**Product**
A rail-guided skid shuttle for car body shops: a transfer car with a scissor lift and a powered roller bed. It takes a body skid from one conveyor lane, travels sideways and hands it to the next. Its floor track and one matching skid are supplied with it.

**Who needs it**
- Plant builders whose lanes end at different heights with no room for a curve.
- 20 a year, middle-priced. Buyers weigh price against lost shifts.

**What it must do**
- Carry 1,000 kg, skid included.
- Serve two lanes 3,400 mm apart, one on each side of the pit, and change lanes within 7 s.
- Meet skid levels of 1,300 and 1,450 mm above the pit floor, within 5 mm, and go down to 950 mm.
- Rise from 950 to 1,450 mm within 10 s.
- Accept skids up to 20 mm out of line.
- Make 30 transfers an hour over three shifts.

**What it must fit**
- Skids about 5 m long, runners 50 wide and 100 high on 800 mm centres.
- Lane conveyors running at 0.76 m/s.
- 5,600 mm clear between facing conveyors. The floor under them is free to 100 mm below skid level.
- A concrete pit 7 m long in the travel direction.
- Car mass up to 3,000 kg, without track and skid.

**Supply and surroundings**
- 400 V three-phase, 6,750 W of mains motors, IP54.
- Indoors, dusty, in a fenced pit with gates in the stop circuit.

**Safety**
- EN 1570-1 for the lift.
- No dropped load if the lift's drive or its power supply fails, and a mechanical hold for service.
- A loaded car at full speed must survive the end of the track.

**Our works**
A plant builder with cutting, folding, welding, machining, painting and assembly, plus outside suppliers for castings, forgings, plastics, hardening, drives, hydraulics and controls.

**Design reasoning**

**What the skid and the lanes demand**

The lift raises the 1,000 kg payload, a deck I estimate at 950 kg, and part of its own arms: about 21 kN. During a handover the skid's middle may stand 2 m from the car's middle. I choose skid levels from 860 to 1,460 mm, a stroke of 600 mm. At the end of the track, 3,500 kg at 1 m/s brings ½ × 3,500 × 1² = 1.75 kJ, before the push of a drive that is still running.

**A car that spans the pit**

The bed is 5,500 mm long and lies across the rails. A 2 m gauge would make a smaller carriage, but a skid 2 m off centre would then stand 1 m outside the rail. The far rail would keep (2,500 − 1,000) × 1.0 / 2.0 = 750 kg. With a 4 m gauge the skid stands over the rail and the far side keeps its 1,250 kg.

Two S355 tubes, 180 × 100 × 10, span the gauge. Even if payload, deck and scissors (about 2,500 kg) all sat at mid-span, each tube would see 12.3 kN × 4 m / 4 over 222 cm³ = 55 MPa. It would sag 3.9 mm, so stiffness sets the size.

Four 250 mm polyurethane-tyred wheels run on 120 mm rail heads. Side rollers grip the right rail only, so an error of gauge cannot jam the car. Hooks under the rail heads catch it if it pitches at the buffers.

**Two small scissors under a long bed**

One scissor in the middle would be cheaper. With pivots and rollers about 955 mm apart, it would take the off-centre skid as a couple of 1,000 × 9.81 × 2.0 / 0.955 = 20.5 kN. Two tables with centres 2,105 mm apart reduce that to 9.3 kN and shorten the bed's overhang. The price is that they must rise together.

The arms are 25 mm plate, 1,150 mm between pins, and work from 10 to 44 degrees. The pins are 42CrMo4 in dry-running bronze bushes, which need no grease in three-shift work. Each centre pin is pressed 63 mm deep into its boss and locked by a dog-point screw, because a press fit alone could creep under repeated load.

**Pushing the arms apart**

Electric screws would avoid oil, but they would need the same force in the 388 mm between the closed table's pins, with motor and brake outside. A 63 mm cylinder fits. Its leverage varies from 3.5 to 4.1 over the stroke. At 180 bar each cylinder gives 56 kN, so the deck gets 2 × 56 / 4.1 × 0.9 = 24.6 kN against the 21 needed.

Each table has its own 1.5 kW pack. At 3.5 l/min the ram moves at 18.7 mm/s, so the deck rises at 65 mm/s or more. Inclination sensors and proportional valves keep the tables level, and a difference of 3 mm stops both. Seat valves hold the load and a valve in each cylinder closes if a hose bursts.

**One motor for both front wheels**

Two wheel motors would have to stay in step across 4 m. One 3 kW gearmotor in the middle drives both front wheels through cardan shafts. Its rated 2,880 N needs 2,880 × 0.125 = 360 Nm. The 4,600 N peak gives 575 Nm; each shaft is good for 900, even if one wheel takes it all. With 2% rolling resistance the car accelerates at (2,880 − 690) / 3,500 = 0.63 m/s². The front wheels need a grip of 2.88 / 17.2 = 0.17.

**Six rollers on one drive**

At a pitch of 1,040 mm a centred skid rests on four rollers. Six motorised rollers would put six drives and their cables on the moving deck. Instead, one 0.75 kW gearmotor drives them through six timing belts. It gives 900 N at the treads, or 56 Nm. One belt may have to carry it all: 56 / 0.051 = 1,100 N, against 2,100 allowed.

Five rollers have polyurethane treads; one is all steel and drains static charge once the runners' undersides are worn bare of paint. Lane play of 5 mm, coned rims of 11 mm and tapered runner noses of 9 mm together lead in a skid 25 mm aside.

**Stopping a skid that overruns**

A steel blade at each end holds a shock absorber before the skid's end tie. The skid brings ½ × 1,000 × 0.76² = 290 J, and about 400 J with the drive still pushing; the absorber takes 620. Worm gearmotors swing the blades down, and only when the car stands at that end's lane and height.

**Processes for twenty cars**

No piece is numerous enough to pay for patterns or dies. Plates are laser-cut, tubes sawn, sheet folded, and pins, hubs and wheels turned. Fork lugs are drilled in line after welding, since welding would pull ready-made bores out of line. Each bed side is folded in two 2,750 mm halves and spliced. Drives, hydraulics, bearings, belts, buffers and electrics are bought.

**Cables and hoses**

A floor trough carries the supply chain to the car. A second chain of 13 links climbs to the deck. Each cylinder has one free-hanging hose. Cable ducts are located by one round hole, and their other screws stand in slots, so hole spacing need not match over metres.

**Building and servicing it**

The track is anchored first. The carriage is welded, painted, fitted with wheels and drive, and set on the rails; then the hooks go on. The assembled scissors are lowered in and bolted down, and the bed follows. Rollers drop into open cradles, where jack screws tension the belts from the motor outward. For service, a lever outside the rear beam throws a prop behind each scissor's cross tube and holds the table 435 mm above its lowest.

**Check against the brief**

- **Payload:** raising a centred skid is met by calculation, 24.6 kN against 21. Holding one 2 m off centre is to be tested: one table then carries 21 / 2 + 9.3 = 19.8 kN. At a leverage of 3.7 that is 73 kN, or 234 bar behind its shut seat valve, against the cylinder's 250. The pack cannot raise that, so the lift moves only with both skid stops shut. The margin of 6% rests on an estimated deck, and the pack is listed for only 180 bar. The deck must be weighed and the seat valve's rating confirmed before release.
- **Lane change:** met by calculation, 3.4 / 1.0 + 1.0 / 0.63 = 5.0 s, before any final creep. The lift's 150 mm, 2.3 s, must run meanwhile, or it takes 7.3 s.
- **Heights:** met, 860 to 1,460 mm. Only 10 mm remains above the upper lane.
- **Height within 5 mm:** to be tested, since frame sag uses part of it. Tables 3 mm apart put a bed end 3 × 2,750 / 2,105 = 3.9 mm out; if sag exceeds the other 1.1, that limit must shrink.
- **Lift time:** met, 500 / 65 = 7.7 s.
- **Misaligned skids:** met, 25 mm against 20, for 50 mm runners on 800 mm centres.
- **Conveyor speed:** met, 0.76 m/s.
- **Thirty transfers an hour:** the motions take 2 × (5.0 travel + 7.7 lift + 5.6 / 0.76 conveying) = 40 s of 120, before creep. Pump heating and bush life are to be tested. The fatigue of the scissors' welds has no sum yet and needs one.
- **Width:** met, 5,508 mm over the end switches, 46 mm free a side to the conveyors. The height flags stand out from under these and leave only 10 mm. Their posts end 144 mm below skid level, against the 100 required.
- **Pit length:** met, about 6.3 m with the travel motor at full buffer stroke.
- **Mass:** met by estimate, 3,120 kg less 620 for track and skid = 2,500 kg.
- **Power:** met, 3,000 + 2 × 1,500 + 750 = 6,750 W.
- **IP54:** the boxes are IP66; the whole car is to be tested.
- **End of track:** met by calculation, about 2.7 kJ with rotor and drive, even counted for 3,750 kg, against 4 kJ in two buffers. Whether a tall load stays upright on the rollers is to be tested. The hooks' load in a pitch must be calculated.
- **EN 1570-1, failed drive or supply:** valves, props and safety edges are provided; the assessment is to be done. Seat valves shut without current; a centred load brings 10.5 × 4.1 = 43 kN, 138 bar against 180. The arms have no skirt, so safety there rests on the fence. If the assessment rejects that, bellows must be added.
- **Price:** not costed.

Three weak spots remain. The service prop has only 1 mm of end play in a welded fork, so some will need fitting by hand until its gap is widened. Cut sheet edges need deburring. At the second lane the tow point is 1,160 mm past the floor chain's fixed end, so the upper strand hangs free there and its sag is to be tested, and a support added if it drags.

design.py (build123d, millimetres) builds the pieces and their assembly, and ends with product, the parts list, where each made piece names the folder of its shop programs. Its other words: bodies: what moves as one, the first standing still; joins: how the copies of a body hold; joints: a tree, each at 0 in the pose drawn; stops: copies that meet at the end of a range; loops: pins that close a linkage; couples: gears, screws, belts and cables; cables: drawn only; order: each copy with the way it comes from, and how far; show: about six seconds of the product at work; stands: false if it is held, hung or bolted down; mounted: what a wall, door or bench holds; carries: the load of its use; yearly: how many are made in a year; spec: the ratings, loads, sizes and flows of such a product; drives: what moves each axis; tools: tool points with their payload. Part 1 of 5:

FILE: design.py
"""Skid shuttle: a rail carriage, two hydraulic scissor tables and a six-roller bed."""

import math

from build123d import *


# ---------------------------------------------------------------- track
GAUGE = 4000
RAIL_LENGTH, RAIL_MID = 6000, -1700
RAIL_W, RAIL_T, RAIL_WEB = 120, 10, 70
FOOT_L, FOOT_W, FOOT_T = 300, 80, 10
FOOT_PITCH, FOOT_COUNT, ANCHOR_SPAN = 900, 7, 230
RAIL_TOP = FOOT_T + 2 * RAIL_T + RAIL_WEB
STOP_SPAN, STOP_W, STOP_H, STOP_T, STOP_RIB = 5740, 130, 180, 15, 110  # end stops
# Two buffers take 4 kJ in 140 of stroke; 3750 kg at 1 m/s bring 2.7 kJ with the rotor and the drive still pushing
BUFFER_D, BUFFER_L, BUFFER_UP = 125, 190, 110
TROUGH_X, TROUGH_MID = 2350, -680
TROUGH_L, TROUGH_W, TROUGH_H, TROUGH_T, TROUGH_R = 2960, 190, 90, 3, 5
TROUGH_ANCHORS, FEED_AT = (-900, 200, 1400), -1435
LANES = (0, -3400)  # the car's travel at each lane
LIMIT_PAST = 40  # a limit flag begins so far beyond each lane, 250 before the buffers
RANGER_X, RANGER_DROP, RANGER_BOLTS, RANGER_FOOT, REFLECTOR_Y = 800, 115, 80, 8, 1230  # laser under the rear beam
FLAG_W, FLAG_H, FLAG_FOOT, FLAG_T, FLAG_R, FLAG_GAP = 120, 250, 80, 8, 12, 15
FLAG_ANCHORS = ((-55, -35), (-55, 35))
# The first lane's conveyor meets the deck's left end and the second's its right end; a post under each carries a flag at that conveyor's height
LANE_LIFTS, STAND_SIDE, STAND_WALL, STAND_OFF = (0, 150), 60, 5, 130
TARGET_W, TARGET_H, TARGET_T, TARGET_ROOT, TARGET_GAP, TARGET_SET, TARGET_BOLTS = 60, 30, 6, 130, 10, 15, 60

# ---------------------------------------------------------------- carriage
END_SIDE, END_WALL, END_LENGTH, END_MITRE, END_Z = 120, 10, 1360, 25, 445
CAP_T, BEAM_CAP_H = 4, 74
BEAM_W, BEAM_H, BEAM_WALL, BEAM_Y, BEAM_Z = 100, 180, 10, 410, 400
BEAM_LENGTH = GAUGE - END_SIDE
BEAM_FACE, BEAM_TOP, BEAM_BOTTOM = BEAM_Y + BEAM_W / 2, BEAM_Z + BEAM_H / 2, BEAM_Z - BEAM_H / 2
END_BOTTOM = END_Z - END_SIDE / 2
CROSS_W, CROSS_H, CROSS_WALL = 120, 80, 6
SLING_L, SLING_R, SLING_T, SLING_HOLE = 100, 24, 12, 20  # lifting lugs on the end beams
GUSSET_X, GUSSET_Y, GUSSET_T, GUSSET_EDGE = 400, 380, 10, 440
BEARER_W, BEARER_T, BEARER_LENGTH, BEARER_X = 200, 20, 940, (260, 1500)
WHEEL_D, HUB_D, WHEEL_W, WHEELBASE = 250, 200, 70, 1080
AXLE_Z = RAIL_TOP + WHEEL_D / 2
AXLE_D, AXLE_END, DRIVE_END = 40, 108, 156
AXLE_PLAY, BOND_GAP, BEARING_PRESS = 0.04, 0.2, 0.016
KEY_W, KEY_H, KEY_DEPTH, HUB_KEYWAY = 12, 8, 5, 23.3  # DIN 6885 for a 40 shaft
WHEEL_KEY, FLANGE_KEY, FLANGE_KEY_AT = 56, 40, 132
CHEEK_L, CHEEK_T, CHEEK_GAP, CHEEK_BOTTOM, CHEEK_HOLE = 280, 15, 76, 128, 60
CHEEK_OUT = CHEEK_GAP / 2 + CHEEK_T
UNIT_SIDE, UNIT_BOLTS, UNIT_FLANGE, UNIT_H = 130, 102, 15, 36  # UCF208 flange bearing
RING_D, RING_FROM, RING_TO, RING_SCREW = 53, 2, 51.2, 43.2
SPACER_D, SPACER_L = 50, CHEEK_OUT + RING_FROM - WHEEL_W / 2 - 0.5
GUARD_W, GUARD_H, GUARD_T, GUARD_CORNER, GUARD_Z = 300, 250, 10, 35, 255
GUARD_BOLTS = (224, 124)
GUARD_LUG_W, GUARD_LUG_H, GUARD_LUG_T = 87, 175, 15
RATING_W, RATING_H, RATING_T, RATING_AT = 95, 100, 1, (-48, 55)  # the plate on the front left guard
HOOK_Z, HOOK_T, HOOK_GAP, HOOK_SIDE, HOOK_TOE, HOOK_TIP = 220, 15, 3, 10, 27, 25  # one at each wheel reaches under the rail head
GUIDE_L, GUIDE_W, GUIDE_T, GUIDE_Y, GUIDE_ROLLER_Y = 340, 100, 20, 670, 645
GUIDE_RELIEF = 25  # keeps the plate 18 from the tyre
GUIDE_D, GUIDE_H, GUIDE_STAND, GUIDE_STUD, GUIDE_PLAY = 35, 18, 1.5, 32.5, 0.5  # KRE35 stud rollers at the rail head
ECCENTRIC_D, ECCENTRIC_L, ECCENTRIC = 20, 14, 1  # drawn at mid-setting; turning the studs sets the gap from 119 to 123
GUIDE_SPAN = RAIL_W + GUIDE_D + 2 * GUIDE_PLAY
TRAVEL = STOP_SPAN - 2 * BUFFER_L - END_LENGTH - 2 * GUARD_T
GEAR_Y, GEAR_Z, GEAR_W, GEAR_BOLTS, GEAR_SHAFT = -620, 385, 150, 130, 158
BRACKET_T, BRACKET_R = 15, 92
MOTOR_D, MOTOR_DROP, MOTOR_END = 170, 35, 550
FLANGE_D, FLANGE_T, FLANGE_HUB, FLANGE_L, PILOT_D, PILOT_H = 100, 10, 60, 50, 57, 2  # DIN 100 cardan flange
FLANGE_BOLTS = [(42 * math.cos(math.radians(a)), 42 * math.sin(math.radians(a))) for a in range(30, 360, 60)]
FLANGE_SCREW, YOKE_L, EAR_IN, EAR_OUT, EAR_R, TRUNNION_D, CARDAN_D = 18, 55, 26, 40, 18, 20, 50
GEAR_JOINT, WHEEL_JOINT = GEAR_SHAFT + 2 + YOKE_L, DRIVE_END + 2 + YOKE_L
CARDAN = Vector(GAUGE / 2 - WHEEL_JOINT - GEAR_JOINT, -WHEELBASE / 2 - GEAR_Y, AXLE_Z - GEAR_Z)
SHELF_L, SHELF_W, SHELF_T, SHELF_Y = 190, 255, 10, -385
TOW_L, TOW_Y = 490, 125
PLUG_L, PLUG_W, PLUG_H, PLUG_BOLTS, PLUG_FLANGE = 120, 70, 60, 146, 5
LINK_PITCH, LINK_W, LINK_H, LINK_T, LINK_PIN, LINK_BAR, LINK_PLAY, LINK_BEND = 70, 100, 50, 6, 16, 16, 0.4, 48  # energy chain
LIFT_LINKS, LYING_LINKS, CHAIN_LEAD, CHAIN_CABLES = 13, 29, 235, 10  # lead: from a connector to its chain's first pin
ANCHOR_L, ANCHOR_AT, ANCHOR_BOLTS = 90, 55, 52  # the chains' end brackets
LANE_X, LANE_W, LANE_H, LANE_FOOT, LANE_T, LANE_FACE = 580, 140, 210, 70, 6, -455
LANE_SENSORS, LANE_DROP, LANE_BOLTS = (-45, 45), 140, ((-50, 45), (50, 45))
SENSOR_SIDE, SENSOR_L, SENSOR_HOLES = 40, 118, (30, 60)  # EN 60947-5-2 form C
SOUNDER_X, SOUNDER_BOLTS = -225, 64

# ---------------------------------------------------------------- scissor tables
PIVOT_X = 1530
ARM, ARM_DEPTH, ARM_T, ARM_END_R, ARM_TAPER = 1150, 130, 25, 45, 330
OPEN, LOWEST, HIGHEST = 640, 200, 800  # from lower to upper pins
ARM_ANGLE = math.degrees(math.asin(OPEN / ARM))
SPAN = math.sqrt(ARM**2 - OPEN**2)
# The pins' play takes up what the welding and drilling jigs leave between two forks; pressing closes each bush by 0.03
PIN_D, PIN_PLAY, JOURNAL_PLAY, PIN_HEAD = 40, 0.2, 0.1, 12
BUSH_D, BUSH_L, BUSH_FLANGE_D, BUSH_FLANGE, BUSH_PRESS, SIDE_PLAY = 50, 30, 65, 5, 0.04, 0.5
INNER_Y = 265  # the arms' outer faces
OUTER_Y = INNER_Y + BUSH_FLANGE + SIDE_PLAY + ARM_T
BOSS_D, LEAD_IN = 64, 0.8
LUG_W, LUG_H, LUG_T, CLEVIS = 80, 48, 20, 38
PIVOT_PIN_L = 2 * LUG_T + CLEVIS
ACCESS_D = 50  # lets the drill through each base channel to its fork, and a drift to its pin
KEEPER_L, KEEPER_W, KEEPER_T, KEEPER_EDGE, KEEPER_PLAY = 66, 26, 6, 14, 0.2  # after DIN 15058
KEEPER_SCREWS = ((-20, -28), (20, -28))
STUD_D, STUD_PRESS, STUD_HEAD_D, STUD_HEAD = 25, 0.05, 56, 4
STUD_JOURNAL = BUSH_FLANGE + BUSH_L + 2 * SIDE_PLAY
# Each centre pin is pressed up to its shoulder into a long boss of the inner frame, H7/u6, and its bush lies in the outer arm's middle plane
CENTRE_BOSS_L, CENTRE_BEVEL, CENTRE_SEAT_D, CENTRE_SEAT_L, CENTRE_PRESS, CENTRE_HEAD, PULLER_DEPTH = 65, 8, 36, 63, 0.07, 8, 24
# An ISO 4028 set screw in the boss, reached through the torque tube, locks the pin: its dog point stands in a groove of the seat
LOCK_AT, LOCK_L, LOCK_ACCESS, DOG_D, DOG_L, GROOVE_D, GROOVE_W = 45, 30, 12, 5.5, 4, 30, 7
CHANNEL_W, CHANNEL_H, CHANNEL_WALL = 100, 40, 8
ROLLER_D = 2 * (LUG_H - CHANNEL_WALL)  # 4 under the channel's opening, twice its rolling tolerance
TRACK_LIFT = CHANNEL_W / 2 - LUG_H  # each roller bears on the flange that lies on its plate
BASE_FROM, BASE_TO, BASE_T = -60, 1225, 12
TRACK_OUT = STUD_JOURNAL + STUD_HEAD + 1.5 + CHANNEL_WALL  # from an arm to the back of its channel
BASE_W = 2 * (OUTER_Y + TRACK_OUT)
BASE_PLATE_L, BASE_STRAP_L, BASE_STRAP_AT = 570, 170, 1210
BASE_STRAP_Y = (BASE_W - CHANNEL_H) / 2
FORK_BOLT_Y = (INNER_Y + BASE_W / 2 - CHANNEL_H) / 2  # a bolt between arm and channel holds each fork down when the car meets the buffers
BASE_BOLTS = [(u, s * y) for u, y in ((-20, 100), (70, FORK_BOLT_Y), (1270, BASE_STRAP_Y)) for s in (-1, 1)]
PIVOT_Z = BEAM_BOTTOM + BASE_T + LUG_H
REST_AT, REST_L, REST_BAR_W = 475, 50, 60
TORQUE_SIDE, TORQUE_WALL, TIE_SIDE, TIE_WALL, TIE_AT = 100, 8, 60, 5, 450
# The cross tube lies with its short side toward the cylinder; the rated load's 42 kN give 59 MPa at the lugs' welds
CROSS_TUBE_L, CROSS_TUBE_H, CROSS_TUBE_WALL, SEAM_LAND = 120, 80, 10, 7
LEVER_ALONG, LEVER_UP, LEVER_R = 130, 75, 95
FOOT_AT = ARM / 2 - CROSS_TUBE_L / 2 - LUG_H
BORE_D, ROD_D, BARREL_D, BARREL_L, EYE_R, EYE_W, PISTON_L, PISTON_FROM, STROKE = 63, 32, 75, 305, 35, 35, 40, 60, 170
# A lever outside the rear beam throws each service prop over; it holds the table 435 above its lowest
PROP_AT, PROP_L, PROP_R, PROP_GAP, PROP_LUG_W, PROP_LUG_T = 1245, 220, 30, 26, 60, 12
PROP_SHAFT_D, PROP_PLAY, PROP_PIN, PROP_HOLE, HANDLE_L, HANDLE_T, HANDLE_Y = 20, 0.5, 6, 25, 160, 10, 490
PROP_UP, PROP_SHAFT_FROM = BASE_T + LUG_H, -PROP_GAP / 2 - PROP_LUG_T - 2
PACK_AT, PACK_UP, PACK_BOLTS, PACK_FOOT = 330, 85, 170, 10
TILT_HOLES = 46
PLATFORM_L, PLATFORM_W, PLATFORM_T, PLATFORM_MID = 1300, 800, 12, 580
SKIRT_H, SKIRT_T, EDGE_H = 50, 20, 30
TRACK_L, TRACK_MID = 430, 975
PLATFORM_TOP = PIVOT_Z + OPEN + LUG_H + PLATFORM_T

# ---------------------------------------------------------------- roller bed
BED_L, BED_W, BED_H, BED_T, BED_R, BED_FOOT, BED_LIP = 5500, 930, 160, 5, 6, 60, 30
BED_INSIDE = BED_W / 2 - BED_T
BED_BEARER_X, BED_BOLTS = (380, 1420), (-350, 350)
BED_BOTTOM = PLATFORM_TOP + CHANNEL_H
BED_TOP = BED_BOTTOM + BED_H
BED_TIE_W, BED_TIE_H, BED_TIE_WALL, BED_TIE_X, BED_TIE_Z = 80, 50, 5, (700, 1750, 2400), BED_BOTTOM + 38
BED_TIE_TOP = BED_TIE_Z + BED_TIE_H / 2
SPLICE_L, SPLICE_H, SPLICE_T = 200, 110, 8  # each side is two halves
ROLLER_PITCH, ROLLER_COUNT, ROLLER_Z = 1040, 6, BED_TOP - 32
ROLLER_X = [(k - (ROLLER_COUNT - 1) / 2) * ROLLER_PITCH for k in range(ROLLER_COUNT)]
TREAD_D, TREAD_W, CORE_D, RIM_D, RIM_T, NECK_D, NECK_L = 125, 62, 105, 160, 14, 70, 23
RIM_CONE = 11  # with the lane's play and the runners' noses it leads in a skid that comes 25 aside
RUNNER_SPAN, RUNNER_W, SKID_PLAY = 800, 50, 5
LANE_HALF = (RUNNER_SPAN + RUNNER_W) / 2 + SKID_PLAY
WHEEL_OUT = LANE_HALF + RIM_T
TUBE_D, TUBE_WALL, TUBE_SEAT, SHAFT_D = 42, 4, 50, 25  # the largest bore of a 1615 taper bush
SEAT_D, SEAT_PRESS, WHEEL_BORE = 41.5, 0.06, 35  # the wheels are pressed on the tube's ground ends and hold 500 N m
BEARING_D, BEARING_W = 52, 15  # 6205
CONVEY_WHEEL_L = RIM_T + TREAD_W + NECK_L
TUBE_L = 2 * (WHEEL_OUT - CONVEY_WHEEL_L + TUBE_SEAT)
COLLAR_D, COLLAR_FLOOR, COLLAR_HOLE, END_FLOAT = 40, 4, 14, 0.6  # the inner rings float on the shaft, so that no sawn length clamps the bearings
COLLAR_L = BED_INSIDE - WHEEL_OUT - END_FLOAT
# Each roller lies in two cradles, where opposed jack screws set it in its slots; the belts are tensioned from the motor outward
ROLLER_SET, CRADLE_T, CRADLE_HORN, CRADLE_FLOOR, CRADLE_TOP, JACK_L = 5, 12, 20, 16, 14, 25
WASHER_D, WASHER_T = 37, 3  # ISO 7093
DISTANCE_D, DISTANCE_WALL, DISTANCE_L = 30, 2, 2 * (WHEEL_OUT - BEARING_W - END_FLOAT)
# One belt may carry the whole drive: it pulls 1100 N as rated and 1720 N at the peak, and is good for 2100 N
TEETH, BELT_PITCH, BELT_W, BELT_T, PULLEY_W, PULLEY_RIM, BELT_Y = 40, 8, 30, 2.6, 38, 106, (248, 286.5)  # HTD 8M
PULLEY_D = TEETH * BELT_PITCH / math.pi - 1.37
MOTOR_CENTRES = (1376 - TEETH * BELT_PITCH) / 2
CONVEY_Z = ROLLER_Z - math.sqrt(MOTOR_CENTRES**2 - (ROLLER_PITCH / 2) ** 2)
CONVEY_SHAFT_D, CONVEY_SHAFT, CONVEY_NECK_D, CONVEY_NECK = 38, 80, 45, 16  # IEC 60072 shaft end
MOTOR_PLATE_Y, MOTOR_PLATE_T, MOTOR_PLATE_H, SPIGOT_D, MOTOR_BOLTS = 212, 12, 80, 110, 130  # 160 flange
# At each end a skid stop holds a shock absorber before the middle of the skid's end tie. It swings down between the bed's end and an inner wall.
BED_END_T, WALL_T, BLADE_T, BLADE_PLAY, BLADE_Y, BLADE_UP, BLADE_H, BLADE_EYE, BLADE_SWING = 20, 12, 20, 1, 170, 95, 170, 30, 25
ABSORBER_D, ABSORBER_L, ABSORBER_BODY, ABSORBER_STROKE = 33, 189, 108, 50
BACKING_W, BACKING_UP, NOTCH_W, NOTCH_Y, WALL_SPACERS = 220, 55, 70, -50, (-120, 240)  # the open stop's absorber lies in the notch
WALL_H, WALL_GAP = BED_H - 2 * BED_T, BLADE_T + 2 * BLADE_PLAY
ACTUATOR_SIDE, ACTUATOR_L, ACTUATOR_BOLTS, ACTUATOR_FLANGE, ACTUATOR_SHAFT, ACTUATOR_SQUARE = 110, 55, 90, 6, 25, 17
WALL_X = BED_L / 2 - BED_END_T - WALL_GAP - WALL_T
# Each cover stands on three ties, and its top lies on the middle bridge and on a stop wall. A step of 1 kN gives 55 MPa over a roller's slot and 190 in the flat top
COVER_L, COVER_W, COVER_T, COVER_R, COVER_FOOT, COVER_SLOT, COVER_SCREW_Y = WALL_X - 2, 660, 3, 4, 30, 84, 347
COVER_SEAT, COVER_TONGUE_W, COVER_LAP = ROLLER_Z + PULLEY_RIM / 2 + 10, 620, 8
BRIDGE_T, BRIDGE_CAP_W, BRIDGE_CAP_T, BRIDGE_ROOT, BRIDGE_SCREWS = 10, 80, 8, 80, (44, 360)
FLOOR_FROM, FLOOR_W, FLOOR_T, FLOOR_SCREW_Y = ROLLER_PITCH / 2, 648, 1.5, 200  # shuts the belts in from below
FLOOR_L, FLOOR_MID = COVER_L - FLOOR_FROM, (COVER_L + FLOOR_FROM) / 2
FLOOR_SCREWS = [(x - FLOOR_MID, s * FLOOR_SCREW_Y) for x in BED_TIE_X for s in (-1, 1)]
TRAY_L, TRAY_W, TRAY_T, TRAY_SIDES, TRAY_NOTCH, TRAY_Z = 590, 102, 2, (66, 99), (130, 50), PLATFORM_TOP + 2  # under the motor's belts
TRAY_SCREWS, CLINCH_D = ((-260, 51), (260, 51)), 6.4
BUTTON_X, BUTTON_Z, BUTTON_SCREWS, BUTTON_FOOT = 1940, BED_BOTTOM + 63, 90, 3  # on the rear side
ENTRY_X, ENTRY_D, ENTRY_H = 2220, 80, 25
ENTRY_Y = LANE_HALF + ENTRY_D / 2
PAD_L, PAD_W, PAD_T, PAD_BOLTS, PAD_BOLT_Y = 170, 50, 25, 130, 482
PAD_Y = BED_W / 2 + BED_LIP - PAD_W / 2
TAB_W, TAB_H, TAB_T, TAB_OFFSET, TAB_X = 50, 115, 8, 2.5, -2180
END_SWITCH_Y = 350  # a height switch under each end of the bed looks outward
END_SWITCH_FACE, END_SWITCH_Z = (BED_L - TAB_H + SENSOR_L) / 2 + TAB_OFFSET, BED_BOTTOM + BED_T - TAB_T - SENSOR_SIDE / 2
LOOP_X = 2060
CHAIN_X = (GAUGE + END_SIDE + SHELF_L) / 2  # both ends of the lift's chain lie in this plane
CHAIN_PLATE_W, CHAIN_PLATE_L = 110, 240
LINK_TURN = 180 / (LIFT_LINKS + 1)
SHELF_TOP = BED_BOTTOM - LINK_H - LINK_PITCH / math.tan(math.radians(LINK_TURN / 2))

# ---------------------------------------------------------------- ducts and boxes
DUCT_H, DUCT_D, DUCT_T, LID_LIP, LID_SCREW = 80, 60, 1.2, 20, 50
CAR_DUCT_L, CAR_DUCT_X, CAR_DUCT_Z, CAR_DUCT_SCREWS, CAR_DUCT_OUTLETS = 2950, 55, 478, (-1300, -450, 450, 1300), (75, 525)
BED_DUCT_L, BED_DUCT_X, BED_DUCT_Z, BED_DUCT_SCREWS, BED_DUCT_INLET = 2050, (-1586, 466), 1165, (-750, 0, 750), -615
DUCT_SCREW_DROP, CABLE_HOLE = 15, 30
# One round hole beside a cable opening locates each duct; its other screws stand in lengthwise slots
DUCT_SLOT, CAR_DUCT_DATUM, BED_DUCT_DATUM = 15, CAR_DUCT_SCREWS[2], BED_DUCT_SCREWS[0]
LID_BEAD_W, LID_BEAD, LID_GROMMET = 44, 2, -295
GLAND_D, GLAND_THREAD = 20, 9  # EN 62444
BOX_WALL, BOX_COVER, BOX_POST = 1.5, 10, 12
DECK_BOX, DECK_BOX_AT, DECK_BOX_BOLTS = (300, 300, 110), (1775, 1228), ((-110, -80), (-110, 10), (110, -80), (110, 10), (110, -35))  # the last is the earth screw
CAR_BOX, CAR_BOX_AT, CAR_BOX_BOLTS = (180, 170, 90), (1700, 457), ((-50, -55), (50, -55), (-50, 0), (50, 0), (0, -72))  # the last is the earth screw
CONTROL_BOX, CONTROL_BOX_AT, CONTROL_BOX_BOLTS = (420, 200, 110), (1180, 360), ((-150, -30), (150, -30), (-150, 70), (150, 70))  # behind the rear beam
DECK_RAILS, CAR_RAILS, CONTROL_RAILS = (65, -55), (-25,), (0,)  # EN 60715 top hat rails
DIN_L, DECK_DIN_L, LONG_DIN_L, DIN_END, DIN_UP, EARTH_T = 156, 196, 316, 8, 8, 0.8
BLOCK_W, BLOCK_L = 40, 130
# Cable entries: side (-1 left, 1 right), height from the box's middle, depth from its back
DECK_GLANDS = ((-1, -83, 22), (-1, -48, 22), (-1, -83, 55), (-1, -48, 55), (1, -10, 30), (1, -10, 70), (1, -125, 22), (-1, -125, 22), (1, -125, 55), (-1, -13, 55), (1, -83, 22),
               (-1, -13, 22), (-1, 22, 22), (1, -83, 55))
CAR_GLANDS = ((-1, 5, 20), (-1, 37, 20), (1, 55, 22), (1, 20, 22), (1, 20, 60), (-1, -66, 22))
CONTROL_GLANDS = (*((-1, y, z) for z in (30, 70) for y in (-25, 10, 45, 80)), (1, -25, 30), (1, 70, 30))
SUPPLY_D, MOTOR_CABLE_D, BUS_D, CONTROL_D, SIGNAL_D, WIRE_D, HOSE_D, BEND = 13, 11, 11, 8, 6, 2.4, 14, 3.3  # bend radius in diameters

# ---------------------------------------------------------------- skid
SKID_L, SKID_MID, RUNNER_H, SKID_WALL = 5000, -30, 100, 4
RUNNER_Z = ROLLER_Z + TREAD_D / 2 + RUNNER_H / 2
NOSE_T, NOSE_TAPER, NOSE_ANGLE = 25, 16, 30  # the runners' caps taper all round
SKID_TOP = RUNNER_Z + RUNNER_H / 2
SKID_TIE_W, SKID_TIE_H, SKID_TIE_WALL, SKID_TIE_X = 80, 50, 5, (-2400, -1660, -1030, -810, 70, 950, 2290)
PANEL_W, PANEL_T, PANEL_SCREW_Y = 740, 3, 300
CENTRE_PANEL, END_PANEL = (70, 1920), (-2090, 890)  # middle and length
RIB_L, RIB_W, RIB_H, RIB_PITCH, RIB_COUNT, PANEL_CORNER = 560, 10, 3, 45, 19, 7  # embossed across the end panel
POST_W, POST_H, MAST_H, POST_X, MAST_X = 60, 200, 370, (-2215, -915, 1165, 2430), (-1030, 2290)
OUTRIGGER_X, OUTRIGGER_RISE, OUTRIGGER_W = (-1325, 840, 2020), 170, 30
POST_CAP_L, POST_CAP_W, POST_CAP_T = 80, 70, 12
SADDLE_L, SADDLE_H, SADDLE_T, KNEE_L, KNEE_H, KNEE_T = 160, 55, 20, 60, 130, 8
LOCATOR_D, LOCATOR_H, LOCATOR_SPIGOT = 50, 70, 16

X, Y, Z = Vector(1, 0, 0), Vector(0, 1, 0), Vector(0, 0, 1)
SIDES = (-1, 1)
ON_FLOOR = (Align.CENTER, Align.CENTER, Align.MIN)
CLEAR = {5: 5.5, 6: 6.6, 8: 9, 10: 11, 12: 13.5, 16: 17.5}  # ISO 273 clearance holes


# ================================================================ sketches and features that many pieces share
def level(z):
    return Plane.XY.offset(z)


def facing(y):
    """An upright plane at y that looks toward -Y; its axes are x and z."""
    return Plane.XZ.offset(-y)


def grid(dx, dy):
    return [(i * dx / 2, j * dy / 2) for i in SIDES for j in SIDES]


def bolt_circle(d):
    return grid(d / math.sqrt(2), d / math.sqrt(2))


def holes(plane, d, points, depth):
    """Round holes from a plane, against its normal, in the part being built."""
    with BuildSketch(plane) as circles:
        with Locations(*points):
            Circle(d / 2)
    extrude(circles.sketch, amount=-depth, mode=Mode.SUBTRACT)


def corner_radius(wall):
    return 1.5 * wall  # EN 10210 hollow sections


def hollow_section(w, h, wall):
    with BuildSketch(Plane.YZ) as section:
        RectangleRounded(w, h, corner_radius(wall))
        RectangleRounded(w - 2 * wall, h - 2 * wall, corner_radius(wall) - wall, mode=Mode.SUBTRACT)
    return section.sketch


def channel_section(wall):
    with BuildSketch(Plane.YZ) as section:
        Rectangle(CHANNEL_W, CHANNEL_H, align=(Align.CENTER, Align.MIN))
        with Locations((0, wall)):
            Rectangle(CHANNEL_W - 2 * wall, CHANNEL_H, align=(Align.CENTER, Align.MIN), mode=Mode.SUBTRACT)
    return section.sketch


def folded_section(plane, line, t, r):
    """Sheet of thickness t that lies left of a line with square corners, folded to the inside radius r."""
    points = [Vector(*p) for p in line]
    left = [Z.cross((b - a).normalized()) for a, b in zip(points, points[1:])]
    shifts = [left[0], *(a + b for a, b in zip(left, left[1:])), left[-1]]
    far = [p + shift * t for p, shift in zip(points, shifts)]
    with BuildSketch(plane) as section:
        with BuildLine():
            Polyline(*points, *far[::-1], close=True)
        make_face()
        for k in range(1, len(points) - 1):
            inside, outside = (far[k], points[k]) if left[k - 1].cross(left[k]).Z > 0 else (points[k], far[k])
            fillet(section.vertices().sort_by_distance(inside)[0], r)
            fillet(section.vertices().sort_by_distance(outside)[0], r + t)
    return section.sketch


def outline(points, plane=Plane.XY):
    with BuildSketch(plane) as sketch:
        with BuildLine():
            Polyline(*points, close=True)
        make_face()
    return sketch.sketch


def turned(points):
    """Revolves a half section (radius, z) into the part being built."""
    revolve(outline(points, Plane.XZ), Axis.Z)


def rim_edges(part, *heights):
    """The circular edges about Z at those heights."""
    return [e for e in part.edges().filter_by(GeomType.CIRCLE) if any((e.arc_center - Z * z).length < 1e-3 for z in heights)]


def hollow_bar(w, h, wall, length):
    with BuildPart() as bar:
        extrude(hollow_section(w, h, wall), amount=length / 2, both=True)
    return bar.part


def flat_bar(w, h, length):
    with BuildPart() as bar:
        Box(length, w, h, align=ON_FLOOR)
    return bar.part


def plate(length, w, t, corner, *drilled):
    """A rectangular plate on XY; drilled: (diameter, points)."""
    with BuildPart() as blank:
        with BuildSketch():
            RectangleRounded(length, w, corner) if corner else Rectangle(length, w)
        extrude(amount=t)
        for d, points in drilled:
            holes(level(t), d, points, t)
    return blank.part


def rib(length, h, t, nose):
    """A triangular rib with blunt tips and a cut heel that clears the seam."""
    with BuildPart() as blank:
        extrude(outline([(nose, 0), (length, 0), (length, nose), (nose, h), (0, h), (0, nose)]), amount=t)
    return blank.part


def ring(bore, d, length, edge=0):
    with BuildPart() as sleeve:
        Cylinder(d / 2, length, align=ON_FLOOR)
        Hole(bore / 2)
        if edge:
            chamfer(rim_edges(sleeve, 0, length), edge)
    return sleeve.part


def keyseat(z, length):
    """A DIN 6885 form A seat on the +X side of an axle."""
    with BuildSketch(Plane.YZ.offset(AXLE_D / 2 - KEY_DEPTH)) as seat:
        with Locations((0, z)):
            SlotOverall(length, KEY_W, rotation=90)
    extrude(seat.sketch, amount=KEY_H, mode=Mode.SUBTRACT)


def keyway():
    Box(HUB_KEYWAY, KEY_W, 4 * WHEEL_W, align=(Align.MIN, Align.CENTER, Align.CENTER), mode=Mode.SUBTRACT)


# ================================================================ track
def make_rail_flange():
    return flat_bar(RAIL_W, RAIL_T, RAIL_LENGTH)


def make_rail_web():
    return flat_bar(RAIL_T, RAIL_WEB, RAIL_LENGTH)


def make_rail_foot():
    return plate(FOOT_L, FOOT_W, FOOT_T, 10, (CLEAR[16], [(s * ANCHOR_SPAN / 2, 0) for s in SIDES]))


def make_stop_plate():
    return plate(STOP_W, STOP_H, STOP_T, 0, (12, [(0, BUFFER_UP - STOP_H / 2)]))


def make_stop_rib():
    return rib(STOP_RIB, BUFFER_UP - 20, RAIL_T, 15)


# The screws of a connector and of its chain's end bracket, from the connector's middle
FEED_BOLTS = [(s * span / 2, y) for span, y in ((PLUG_BOLTS, 0), (ANCHOR_BOLTS, CHAIN_LEAD - ANCHOR_AT)) for s in SIDES]


def make_trough():
    half = TROUGH_W / 2
    with BuildPart() as trough:
        extrude(folded_section(Plane.YZ, [(-half, TROUGH_H), (-half, 0), (half, 0), (half, TROUGH_H)], TROUGH_T, TROUGH_R), amount=TROUGH_L / 2, both=True)
        holes(level(TROUGH_T), CLEAR[8], [(x, -PLUG_BOLTS / 2) for x in TROUGH_ANCHORS] + [(FEED_AT + y, x) for x, y in FEED_BOLTS], TROUGH_T)
    return trough.part


def make_floor_flag():
    with BuildPart() as flag:
        extrude(folded_section(Plane.XZ, [(-FLAG_FOOT, 0), (0, 0), (0, FLAG_H)], FLAG_T, FLAG_R), amount=FLAG_W / 2, both=True)
        holes(level(FLAG_T), CLEAR[8], FLAG_ANCHORS, FLAG_T)
    return flag.part


def flag_post(lift):
    """Its origin lies at the flag's height, and its X points up."""
    with BuildPart() as post:
        section = hollow_section(STAND_SIDE, STAND_SIDE, STAND_WALL)
        extrude(section, amount=TARGET_ROOT / 2)
        extrude(section, amount=FOOT_T - END_SWITCH_Z - lift)
        holes(level(STAND_SIDE / 2), 8, [(s * TARGET_BOLTS / 2, 0) for s in SIDES], STAND_WALL)
    return post.part


def make_low_flag_post():
    return flag_post(LANE_LIFTS[0])


def make_high_flag_post():
    return flag_post(LANE_LIFTS[1])


def make_stand_cap():
    return plate(STAND_SIDE - STAND_WALL, STAND_SIDE - STAND_WALL, CAP_T, STAND_WALL)


def make_height_flag():
    """Its face lies at the origin and looks to -X; the slotted root lies on the post, far out of the switch's range."""
    back, root, end = -STAND_SIDE / 2 - TARGET_T, STAND_OFF - STAND_SIDE / 2, STAND_OFF + STAND_SIDE / 2
    half = [(0, TARGET_H / 2), (root - 40, TARGET_H / 2), (root, TARGET_ROOT / 2), (end, TARGET_ROOT / 2)]
    with BuildPart() as flag:
        extrude(folded_section(Plane.XY, [(0, TARGET_W / 2), (0, back), (end, back)], TARGET_T, FLAG_R), amount=TARGET_ROOT, both=True)
        extrude(outline(half + [(x, -z) for x, z in half[::-1]], Plane.XZ), amount=STAND_SIDE, both=True, mode=Mode.INTERSECT)
        with BuildSketch(facing(back)):
            with Locations(*[(STAND_OFF, s * TARGET_BOLTS / 2) for s in SIDES]):
                SlotCenterToCenter(2 * TARGET_SET, CLEAR[8], rotation=90)
        extrude(amount=-TARGET_T, mode=Mode.SUBTRACT)
    return flag.part


# ================================================================ carriage
def make_end_beam():
    run, half = END_SIDE * math.tan(math.radians(END_MITRE)), END_LENGTH / 2
    with BuildPart() as beam:
        extrude(hollow_section(END_SIDE, END_SIDE, END_WALL), amount=half, both=True)
        side = [(-half, -END_SIDE / 2), (half, -END_SIDE / 2), (half - run, END_SIDE / 2), (run - half, END_SIDE / 2)]
        extrude(outline(side, Plane.XZ), amount=END_SIDE, both=True, mode=Mode.INTERSECT)
        holes(level(-END_SIDE / 2 + END_WALL), 6, [(0, 0)], END_WALL)  # vent
    return beam.part


def make_end_cap():
    return plate(END_SIDE - 8, END_SIDE + 2, CAP_T, 12)


def make_beam_cap():
    """Shuts what a long beam's end leaves open under the end beam."""
    return plate(BEAM_W - 8, BEAM_CAP_H, CAP_T, 10)


def make_front_beam():
    with BuildPart() as beam:
        extrude(hollow_section(BEAM_W, BEAM_H, BEAM_WALL), amount=BEAM_LENGTH / 2, both=True)
        holes(facing(-BEAM_W / 2), 5, [(CAR_DUCT_X + x, CAR_DUCT_Z - DUCT_SCREW_DROP - BEAM_Z) for x in CAR_DUCT_SCREWS], BEAM_WALL)
        holes(facing(-BEAM_W / 2), 8, [(CAR_BOX_AT[0] + x, CAR_BOX_AT[1] + z - BEAM_Z) for x, z in CAR_BOX_BOLTS], BEAM_WALL)
        holes(level(BEAM_WALL - BEAM_H / 2), 8, [(LANE_X + x, LANE_FACE + y + BEAM_Y) for x, y in LANE_BOLTS], BEAM_WALL)
    return beam.part


def make_rear_beam():
    with BuildPart() as beam:
        extrude(hollow_section(BEAM_W, BEAM_H, BEAM_WALL), amount=BEAM_LENGTH / 2, both=True)
        holes(level(BEAM_H / 2), 6, [(SOUNDER_X + s * SOUNDER_BOLTS / 2, 0) for s in SIDES], BEAM_WALL)
        holes(level(BEAM_WALL - BEAM_H / 2), 6, [(RANGER_X + s * RANGER_BOLTS / 2, 0) for s in SIDES], BEAM_WALL)
        holes(facing(BEAM_W / 2 - BEAM_WALL), 8, [(CONTROL_BOX_AT[0] - x, CONTROL_BOX_AT[1] + z - BEAM_Z) for x, z in CONTROL_BOX_BOLTS], BEAM_WALL)
        holes(facing(-BEAM_W / 2), PROP_HOLE, [(s * (PIVOT_X - PROP_AT), PIVOT_Z - BEAM_Z) for s in SIDES], BEAM_W)
    return beam.part


def make_cross_beam():
    return hollow_bar(CROSS_W, CROSS_H, CROSS_WALL, 2 * BEAM_Y - BEAM_W)


def make_gusset():
    return rib(GUSSET_X, GUSSET_Y, GUSSET_T, 20)


def make_lifting_lug():
    """Its flanks fall at 45 degrees from the round crown to blunt toes."""
    peak, half = SLING_R * (1 + math.sqrt(2)), SLING_L / 2
    with BuildPart() as lug:
        with BuildSketch() as face:
            Polygon((-half, 0), (half, 0), (half, peak - half), (0, peak), (-half, peak - half), align=None)
            fillet(face.vertices().sort_by(Axis.Y)[-1], SLING_R)
        extrude(amount=SLING_T)
        holes(level(SLING_T), SLING_HOLE, [(0, SLING_R)], SLING_T)
    return lug.part


def make_table_bearer():
    """One pattern of holes serves the outer and the inner place."""
    spots = [(y, PIVOT_X - u - min(BEARER_X, key=lambda x: abs(PIVOT_X - u - x))) for u, y in BASE_BOLTS]
    return plate(BEARER_LENGTH, BEARER_W, BEARER_T, 10, (12, spots))


def make_wheel_cheek():
    with BuildPart() as cheek:
        with BuildSketch():
            with Locations((0, CHEEK_BOTTOM - AXLE_Z)):
                Rectangle(CHEEK_L, END_BOTTOM - CHEEK_BOTTOM, align=(Align.CENTER, Align.MIN))
        extrude(amount=CHEEK_T)
        holes(level(CHEEK_T), CHEEK_HOLE, [(0, 0)], CHEEK_T)
        holes(level(CHEEK_T), 14, grid(UNIT_BOLTS, UNIT_BOLTS), CHEEK_T)
    return cheek.part


def make_guard_lug():
    x = GUARD_BOLTS[0] / 2 - CHEEK_OUT - GUARD_LUG_W / 2
    return plate(GUARD_LUG_W, GUARD_LUG_H, GUARD_LUG_T, 0, (12, [(x, s * GUARD_BOLTS[1] / 2) for s in SIDES]))


def make_wheel_guard():
    with BuildPart() as guard:
        with BuildSketch() as face:
            Rectangle(GUARD_W, GUARD_H)
            chamfer(face.vertices().group_by(Axis.Y)[-1], GUARD_CORNER)
            fillet(face.vertices(), 8)
        extrude(amount=GUARD_T)
        holes(level(GUARD_T), CLEAR[12], grid(*GUARD_BOLTS), GUARD_T)
    return guard.part


HOOK_BOLTS = [(GUARD_BOLTS[0] / 2, s * GUARD_BOLTS[1] / 2) for s in SIDES]


def make_guide_plate():
    with BuildPart() as guide:
        with BuildSketch():
            RectangleRounded(GUIDE_L, GUIDE_W, 10)
            with Locations((0, -GUIDE_W / 2)):
                RectangleRounded(CHEEK_GAP, 2 * GUIDE_RELIEF, 10, mode=Mode.SUBTRACT)
        extrude(amount=GUIDE_T)
        holes(level(GUIDE_T), ECCENTRIC_D, [(s * GUIDE_SPAN / 2, GUIDE_ROLLER_Y + ECCENTRIC - GUIDE_Y) for s in SIDES], GUIDE_T)
    return guide.part


def make_rail_hook():
    """Its origin lies on the rail's middle, at the height of its lug's middle."""
    inner, outer, top, toe = RAIL_W / 2 + HOOK_SIDE, CHEEK_OUT + GUARD_LUG_W, GUARD_LUG_H / 2, RAIL_TOP - RAIL_T - HOOK_GAP - HOOK_Z
    with BuildPart() as hook:
        with BuildSketch() as face:
            Polygon((HOOK_TIP, toe - HOOK_TOE), (outer, toe - HOOK_TOE), (outer, top), (inner, top), (inner, toe), (HOOK_TIP, toe), align=None)
            fillet(face.vertices(), 8)
        extrude(amount=HOOK_T)
        holes(level(HOOK_T), CLEAR[12], HOOK_BOLTS, HOOK_T)
    return hook.part


def make_drive_bracket():
    """Round the gearbox's shaft; its root wraps the front beam's lower corner."""
    face, under, top = -BEAM_FACE - GEAR_Y, BEAM_BOTTOM - GEAR_Z, CAR_DUCT_Z - DUCT_H / 2 - 10 - GEAR_Z
    with BuildPart() as bracket:
        with BuildSketch():
            Circle(BRACKET_R)
            Polygon((0, -BRACKET_R), (face, under - 45), (face + 70, under - 25), (face + 70, under), (face, under), (face, top), (0, top), align=None)
        extrude(amount=BRACKET_T)
        holes(level(BRACKET_T), CHEEK_HOLE, [(0, 0)], BRACKET_T)
        holes(level(BRACKET_T), CLEAR[12], bolt_circle(GEAR_BOLTS), BRACKET_T)
    return bracket.part


SHELF_MID = (SHELF_W - PLUG_W) / 2  # from the connector


def make_plug_shelf():
    return plate(SHELF_L, SHELF_W, SHELF_T, 0, (8, [(x, y - SHELF_MID) for x, y in FEED_BOLTS]))


def make_tow_arm():
    return plate(TOW_L, SHELF_W, SHELF_T, 8, (8, [((TOW_L - SHELF_L) / 2 + x, y - SHELF_MID) for x, y in FEED_BOLTS]))


def make_lane_bracket():
    with BuildPart() as bracket:
        extrude(folded_section(Plane.YZ, [(LANE_FOOT, 0), (0, 0), (0, -LANE_H)], LANE_T, BED_R), amount=LANE_W / 2, both=True)
        holes(level(0), CLEAR[8], LANE_BOLTS, LANE_T)
        holes(facing(0), 5, [(x + dx, dz - LANE_DROP) for x in LANE_SENSORS for dx, dz in grid(*SENSOR_HOLES)], LANE_T)
    return bracket.part


def make_wheel_hub():
    with BuildPart() as hub:
        Cylinder(HUB_D / 2, WHEEL_W)
        Hole(AXLE_D / 2)
        chamfer(rim_edges(hub, -WHEEL_W / 2, WHEEL_W / 2), 1)
        keyway()
    return hub.part


def axle(end, *seats):
    with BuildPart() as shaft:
        with Locations((0, 0, -AXLE_END)):
            Cylinder((AXLE_D - AXLE_PLAY) / 2, AXLE_END + end, align=ON_FLOOR)
        chamfer(rim_edges(shaft, -AXLE_END, end), 1)
        for z, length in seats:
            keyseat(z, length)
    return shaft.part


IDLE_SEATS, DRIVE_SEATS = [(0, WHEEL_KEY)], [(0, WHEEL_KEY), (FLANGE_KEY_AT, FLANGE_KEY)]


def make_idle_axle():
    return axle(AXLE_END, *IDLE_SEATS)


def make_drive_axle():
    return axle(DRIVE_END, *DRIVE_SEATS)


def make_axle_spacer():
    return ring(AXLE_D + 0.2, SPACER_D, SPACER_L, 0.5)


def make_drive_flange():
    with BuildPart() as flange:
        back, top, pilot = FLANGE_L - FLANGE_T, FLANGE_L + PILOT_H, (PILOT_D - 0.1) / 2
        turned([(AXLE_D / 2, 0), (FLANGE_HUB / 2, 0), (FLANGE_HUB / 2, back), (FLANGE_D / 2, back), (FLANGE_D / 2, FLANGE_L), (pilot, FLANGE_L), (pilot, top), (AXLE_D / 2, top)])
        chamfer(rim_edges(flange, 0, top) + [e for e in rim_edges(flange, FLANGE_L) if e.radius > PILOT_D / 2], 0.6)
        keyway()
        holes(level(FLANGE_L), CLEAR[8], FLANGE_BOLTS, FLANGE_T)
        holes(facing(-FLANGE_HUB / 2), 8, [(0, FLANGE_SCREW)], FLANGE_HUB / 2)
    return flange.part


# ================================================================ scissor tables
def make_base_channel():
    with BuildPart() as channel:
        extrude(channel_section(CHANNEL_WALL), amount=(BASE_TO - BASE_FROM) / 2, both=True)
        holes(level(CHANNEL_WALL), ACCESS_D, [(-(BASE_FROM + BASE_TO) / 2, 0)], CHANNEL_WALL)
    return channel.part


def make_base_plate():
    mid = BASE_FROM + BASE_PLATE_L / 2
    return plate(BASE_PLATE_L, BASE_W, BASE_T, 5, (CLEAR[12], [(u - mid, y) for u, y in BASE_BOLTS[:-2]]), (10, [(PACK_AT - mid + s * PACK_BOLTS / 2, 0) for s in SIDES]))


def make_base_strap():
    """One under each channel's free end; between them the cross tube dips below the base."""
    return plate(BASE_STRAP_L, CHANNEL_H, BASE_T, 5, (CLEAR[12], [(BASE_BOLTS[-1][0] - BASE_STRAP_AT, 0)]))

def make_rest_block():
    """The inner arm's lower edge lands on its top when the table is shut."""
    shut = math.asin(LOWEST / ARM)
    top = lambda x: LUG_H + (REST_AT + x) * math.tan(shut) - ARM_DEPTH / 2 / math.cos(shut)
    with BuildPart() as block:
        extrude(outline([(-REST_L / 2, 0), (REST_L / 2, 0), (REST_L / 2, top(REST_L / 2)), (-REST_L / 2, top(-REST_L / 2))]), amount=LUG_T)
    return block.part


def make_rest_bar():
    """Under the base plate; it takes the rest blocks' load out to the channels."""
    return flat_bar(REST_BAR_W, BEARER_T, BASE_W)


def make_lug():
    with BuildPart() as lug:
        with BuildSketch():
            Circle(LUG_W / 2)
            Rectangle(LUG_W, LUG_H, align=(Align.CENTER, Align.MAX))
        extrude(amount=LUG_T)
        holes(level(LUG_T), PIN_D, [(0, 0)], LUG_T)
        chamfer([e for e in rim_edges(lug, 0, LUG_T) if e.radius < LUG_W / 2 - 1], LEAD_IN)
        holes(level(LUG_T), 8, KEEPER_SCREWS, LUG_T)
    return lug.part


def arm_outline():
    """Parallel in the middle, tapering to round ends."""
    reach, drop = ARM / 2 - ARM_TAPER, ARM_DEPTH / 2
    lean = math.atan2(drop, reach) - math.asin(ARM_END_R / math.hypot(drop, reach))
    x, y = ARM / 2 + ARM_END_R * math.sin(lean), ARM_END_R * math.cos(lean)
    with BuildSketch() as sketch:
        with BuildLine():
            for s in SIDES:
                Polyline((-x, s * y), (-ARM_TAPER, s * drop), (ARM_TAPER, s * drop), (x, s * y))
                ThreePointArc((s * x, y), (s * (ARM / 2 + ARM_END_R), 0), (s * x, -y))
        make_face()
    return sketch.sketch


BOSS_HOLE = BOSS_D + 0.2


def make_inner_arm():
    with BuildPart() as arm:
        extrude(arm_outline(), amount=ARM_T)
        holes(level(ARM_T), BOSS_HOLE, [(-ARM / 2, 0), (0, 0)], ARM_T)
        holes(level(ARM_T), STUD_D, [(ARM / 2, 0)], ARM_T)
    return arm.part


def make_outer_arm():
    with BuildPart() as arm:
        extrude(arm_outline(), amount=ARM_T)
        with BuildSketch():  # the shoe that the cross tube is welded on
            with Locations((ARM / 2, 0)):
                RectangleRounded(CROSS_TUBE_L + 2 * SEAM_LAND, CROSS_TUBE_H + 2 * SEAM_LAND, corner_radius(CROSS_TUBE_WALL) + SEAM_LAND)
        extrude(amount=ARM_T)
        holes(level(ARM_T), BOSS_HOLE, [(-ARM / 2, 0), (0, 0)], ARM_T)
        holes(level(ARM_T), STUD_D, [(ARM / 2, 0)], ARM_T)
    return arm.part


def make_arm_boss():
    return ring(BUSH_D, BOSS_D, BUSH_L, LEAD_IN)


def make_centre_boss():
    """The end at z = 0 lies flush with the arm, and is bevelled for its seam."""
    with BuildPart() as sleeve:
        Cylinder(BOSS_D / 2, CENTRE_BOSS_L, align=ON_FLOOR)
        chamfer(rim_edges(sleeve, 0), CENTRE_BEVEL)
        Hole(CENTRE_SEAT_D / 2)
        chamfer([min(rim_edges(sleeve, 0), key=lambda e: e.radius), *rim_edges(sleeve, CENTRE_BOSS_L)], LEAD_IN)
        holes(Plane.YZ.offset(BOSS_D / 2), 8, [(0, LOCK_AT)], BOSS_D / 2)
    return sleeve.part


def make_torque_tube():
    with BuildPart() as tube:
        extrude(hollow_section(TORQUE_SIDE, TORQUE_SIDE, TORQUE_WALL), amount=INNER_Y - ARM_T, both=True)
        holes(level(TORQUE_SIDE / 2), LOCK_ACCESS, [(s * (INNER_Y - LOCK_AT), 0) for s in SIDES], TORQUE_WALL)
    return tube.part


def make_arm_tie():
    with BuildPart() as tie:
        extrude(hollow_section(TIE_SIDE, TIE_SIDE, TIE_WALL), amount=INNER_Y - ARM_T, both=True)
        holes(level(TIE_SIDE / 2), 5, [(s * TILT_HOLES / 2, 0) for s in SIDES], TIE_WALL)
    return tie.part


def make_cross_tube():
    return hollow_bar(CROSS_TUBE_L, CROSS_TUBE_H, CROSS_TUBE_WALL, 2 * (OUTER_Y - ARM_T))


LEVER_L, LEVER_ANGLE = math.hypot(LEVER_ALONG, LEVER_UP), math.degrees(math.atan2(LEVER_UP, LEVER_ALONG))


def make_lever():
    """Its pin lies at the origin and the torque tube along -Y."""
    lean = math.asin((LEVER_R - LUG_W / 2) / LEVER_L)
    c, s = math.cos(lean), math.sin(lean)
    with BuildPart() as lever:
        with BuildSketch():
            Circle(LUG_W / 2)
            Polygon((-LUG_W / 2 * c, LUG_W / 2 * s), (-LEVER_R * c, LEVER_R * s - LEVER_L), (LEVER_R * c, LEVER_R * s - LEVER_L), (LUG_W / 2 * c, LUG_W / 2 * s), align=None)
            with Locations((0, -LEVER_L)):
                Circle(LEVER_R)
                RectangleRounded(TORQUE_SIDE + 0.4, TORQUE_SIDE + 0.4, corner_radius(TORQUE_WALL), rotation=-LEVER_ANGLE, mode=Mode.SUBTRACT)
        extrude(amount=LUG_T)
        holes(level(LUG_T), PIN_D, [(0, 0)], LUG_T)
        chamfer([e for e in rim_edges(lever, 0, LUG_T) if e.radius < LUG_W / 2 - 1], LEAD_IN)
        holes(level(LUG_T), 8, KEEPER_SCREWS, LUG_T)
    return lever.part


def make_pivot_pin():
    """The keeper's slot starts at z = 0; the shank points to -Z."""
    with BuildPart() as pin:
        with Locations((0, 0, -PIVOT_PIN_L)):
            Cylinder((PIN_D - PIN_PLAY) / 2, PIVOT_PIN_L + PIN_HEAD, align=ON_FLOOR)
        chamfer(rim_edges(pin, -PIVOT_PIN_L, PIN_HEAD), 1)
        with Locations((0, -KEEPER_EDGE + KEEPER_PLAY / 2, -KEEPER_PLAY)):
            Box(PIN_D, PIN_D, KEEPER_T + 2 * KEEPER_PLAY, align=(Align.CENTER, Align.MAX, Align.MIN), mode=Mode.SUBTRACT)
    return pin.part


def headed_stud(seat_d, press, seat_l, head):
    """Press seat, journal and head in the part being built; the shoulder lies at z = 0."""
    seat, journal, top = (seat_d + press) / 2, (PIN_D - JOURNAL_PLAY) / 2, STUD_JOURNAL + head
    turned([(0, -seat_l), (seat, -seat_l), (seat, 0), (journal, 0), (journal, STUD_JOURNAL), (STUD_HEAD_D / 2, STUD_JOURNAL), (STUD_HEAD_D / 2, top), (0, top)])


def make_arm_pin():
    """The scissor's centre pin; the thread in its head takes a puller."""
    top = STUD_JOURNAL + CENTRE_HEAD
    with BuildPart() as pin:
        headed_stud(CENTRE_SEAT_D, CENTRE_PRESS, CENTRE_SEAT_L, CENTRE_HEAD)
        chamfer(rim_edges(pin, -CENTRE_SEAT_L, top), 1)
        with BuildSketch(level(-LOCK_AT)):
            Circle(PIN_D / 2)
            Circle(GROOVE_D / 2, mode=Mode.SUBTRACT)
        extrude(amount=GROOVE_W / 2, both=True, mode=Mode.SUBTRACT)
        holes(level(top), 16, [(0, 0)], PULLER_DEPTH)
    return pin.part


def make_keeper():
    with BuildPart() as keeper:
        with BuildSketch():
            with Locations((0, -KEEPER_EDGE - KEEPER_W / 2)):
                RectangleRounded(KEEPER_L, KEEPER_W, 3)
        extrude(amount=KEEPER_T)
        holes(level(KEEPER_T), CLEAR[8], KEEPER_SCREWS, KEEPER_T)
    return keeper.part


def make_roller_stud():
    with BuildPart() as stud:
        headed_stud(STUD_D, STUD_PRESS, ARM_T - 1, STUD_HEAD)
        chamfer(rim_edges(stud, 1 - ARM_T, STUD_JOURNAL + STUD_HEAD), 1)
    return stud.part


def make_arm_roller():
    return ring(BUSH_D, ROLLER_D, BUSH_L, 1)


def make_service_prop():
    """One heel lies on the bearer when it is stowed, the other when it is thrown over."""
    side = [(10, PROP_R - 5), (25, PROP_UP), (45, PROP_UP), (PROP_L, 20)]
    with BuildPart() as prop:
        with BuildSketch():
            Circle(PROP_R)
            Polygon(*[(x, -y) for x, y in side], *side[::-1], align=None)
        extrude(amount=ARM_T)
        holes(level(ARM_T), PROP_SHAFT_D + PROP_PLAY, [(0, 0)], ARM_T)
        holes(facing(-PROP_R), PROP_PIN, [(0, ARM_T / 2)], 2 * PROP_R)
    return prop.part


def make_prop_lug():
    with BuildPart() as lug:
        with BuildSketch():
            Circle(PROP_LUG_W / 2)
            Rectangle(PROP_LUG_W, PROP_UP, align=(Align.CENTER, Align.MAX))
        extrude(amount=PROP_LUG_T)
        holes(level(PROP_LUG_T), PROP_SHAFT_D + PROP_PLAY, [(0, 0)], PROP_LUG_T)
    return lug.part


def make_prop_shaft():
    """The prop's middle lies at z = 0."""
    with BuildPart() as shaft:
        with Locations((0, 0, PROP_SHAFT_FROM)):
            Cylinder(PROP_SHAFT_D / 2, HANDLE_Y + HANDLE_T - PROP_SHAFT_FROM, align=ON_FLOOR)
        holes(facing(-PROP_SHAFT_D / 2), PROP_PIN, [(0, 0)], PROP_SHAFT_D)
    return shaft.part


def make_prop_handle():
    with BuildPart() as handle:
        with BuildSketch():
            Circle(PROP_R)
            with Locations((HANDLE_L / 2, 0)):
                SlotOverall(HANDLE_L, PROP_R)
        extrude(amount=HANDLE_T)
        holes(level(HANDLE_T), PROP_SHAFT_D + BOND_GAP, [(0, 0)], HANDLE_T)
    return handle.part


def make_platform():
    spots = [(PIVOT_X - PLATFORM_MID - x, y) for x in BED_BEARER_X for y in BED_BOLTS]
    return plate(PLATFORM_L, PLATFORM_W, PLATFORM_T, 2, (12, spots))


def make_side_skirt():
    return flat_bar(SKIRT_T, SKIRT_H, PLATFORM_L)


def make_end_skirt():
    return flat_bar(SKIRT_T, SKIRT_H, PLATFORM_W - 2 * SKIRT_T)


def make_upper_track():
    with BuildPart() as track:
        extrude(channel_section(CHANNEL_WALL), amount=TRACK_L / 2, both=True)
    return track.part


# ================================================================ roller bed
def bed_side(hand):
    """Half of a Z-section side frame, from the bed's middle toward hand; the web's outer face looks to -Y."""
    along = lambda xs: [x for x in xs if x * hand > 0]
    section = [(-BED_LIP, BED_H - BED_T), (0, BED_H - BED_T), (0, 0), (BED_FOOT, 0)]
    with BuildPart() as side:
        extrude(folded_section(Plane.YZ, section, BED_T, BED_R), amount=BED_L / 2, dir=X * hand)
        with BuildSketch(facing(0)):
            with Locations(*[(x, ROLLER_Z - BED_BOTTOM) for x in along(ROLLER_X)]):
                SlotCenterToCenter(2 * ROLLER_SET, CLEAR[12])
        extrude(amount=-BED_T, mode=Mode.SUBTRACT)
        holes(facing(0), 5, [(x, BED_DUCT_Z - DUCT_SCREW_DROP - BED_BOTTOM) for x in along(mid + x for mid in BED_DUCT_X for x in BED_DUCT_SCREWS)], BED_T)
        holes(level(BED_H), CLEAR[8], [(hand * ENTRY_X + s * PAD_BOLTS / 2, BED_W / 2 - PAD_BOLT_Y) for s in SIDES], BED_T)
        if hand < 0:
            holes(facing(0), CABLE_HOLE, [(mid + BED_DUCT_INLET, BED_DUCT_Z - BED_BOTTOM) for mid in BED_DUCT_X], BED_T)
            holes(facing(0), 5, [(s * BUTTON_SCREWS / 2 - BUTTON_X, BUTTON_Z - BED_BOTTOM) for s in SIDES], BED_T)
        else:
            holes(level(BED_T), CLEAR[8], [(LOOP_X + s * PLUG_BOLTS / 2, PLUG_W / 2) for s in SIDES], BED_T)
    return side.part


def make_bed_side_left():
    return bed_side(-1)


def make_bed_side_right():
    return bed_side(1)


def make_splice_plate():
    return plate(SPLICE_L, SPLICE_H, SPLICE_T, 8)


def wall_outline(crest_w, crest_h):
    """A wall between the side frames, with a crest that rises between the runners."""
    with BuildSketch() as face:
        Rectangle(2 * BED_INSIDE, WALL_H)
        chamfer(face.vertices(), 10)
        with Locations((0, WALL_H / 2)):
            Trapezoid(crest_w + 2 * crest_h, crest_h, 45, align=(Align.CENTER, Align.MIN))
    return face.sketch


def make_bed_end():
    """Its crest backs the skid stop, 30 under the skid's ties."""
    with BuildPart() as end:
        extrude(wall_outline(BACKING_W, BACKING_UP), amount=BED_END_T)
    return end.part


def make_stop_wall():
    """Its crest carries the cover's end."""
    crest, up = COVER_SEAT - BED_TOP + BED_T, BLADE_UP - BED_H / 2
    with BuildPart() as wall:
        extrude(wall_outline(COVER_TONGUE_W, crest), amount=WALL_T)
        block(NOTCH_W, 2 * crest + 10, 10, 0, WALL_T, at=(NOTCH_Y, WALL_H / 2 + crest), mode=Mode.SUBTRACT)
        holes(level(WALL_T), ACTUATOR_SHAFT + 2, [(BLADE_Y, up)], WALL_T)
        holes(level(WALL_T), 6, [(BLADE_Y + x, up + y) for x, y in grid(ACTUATOR_BOLTS, ACTUATOR_BOLTS)], WALL_T)
    return wall.part


def make_wall_spacer():
    """Ties the two walls together beside the skid stop, so that they give as one and its slot keeps its width."""
    return flat_bar(WALL_GAP, WALL_GAP, WALL_H)


def make_skid_stop():
    """Its head leans on the bed's end, and the heel under it on the stop wall."""
    back, top = -BLADE_Y - BLADE_EYE, BLADE_H + BLADE_EYE
    with BuildPart() as blade:
        with BuildSketch() as face:
            Polygon((0, -BLADE_EYE), (0, BLADE_EYE), (-BLADE_Y / 2, 2 * BLADE_EYE), (back + 55, top), (back, top), (back, -12), align=None)
            fillet(face.vertices().filter_by(lambda v: v.X < -1), 15)
            Circle(BLADE_EYE)
            RectangleRounded(ACTUATOR_SQUARE + 0.3, ACTUATOR_SQUARE + 0.3, 1, mode=Mode.SUBTRACT)
        extrude(amount=BLADE_T)
        holes(level(BLADE_T), ABSORBER_D, [(-BLADE_Y, BLADE_H)], BLADE_T)
    return blade.part
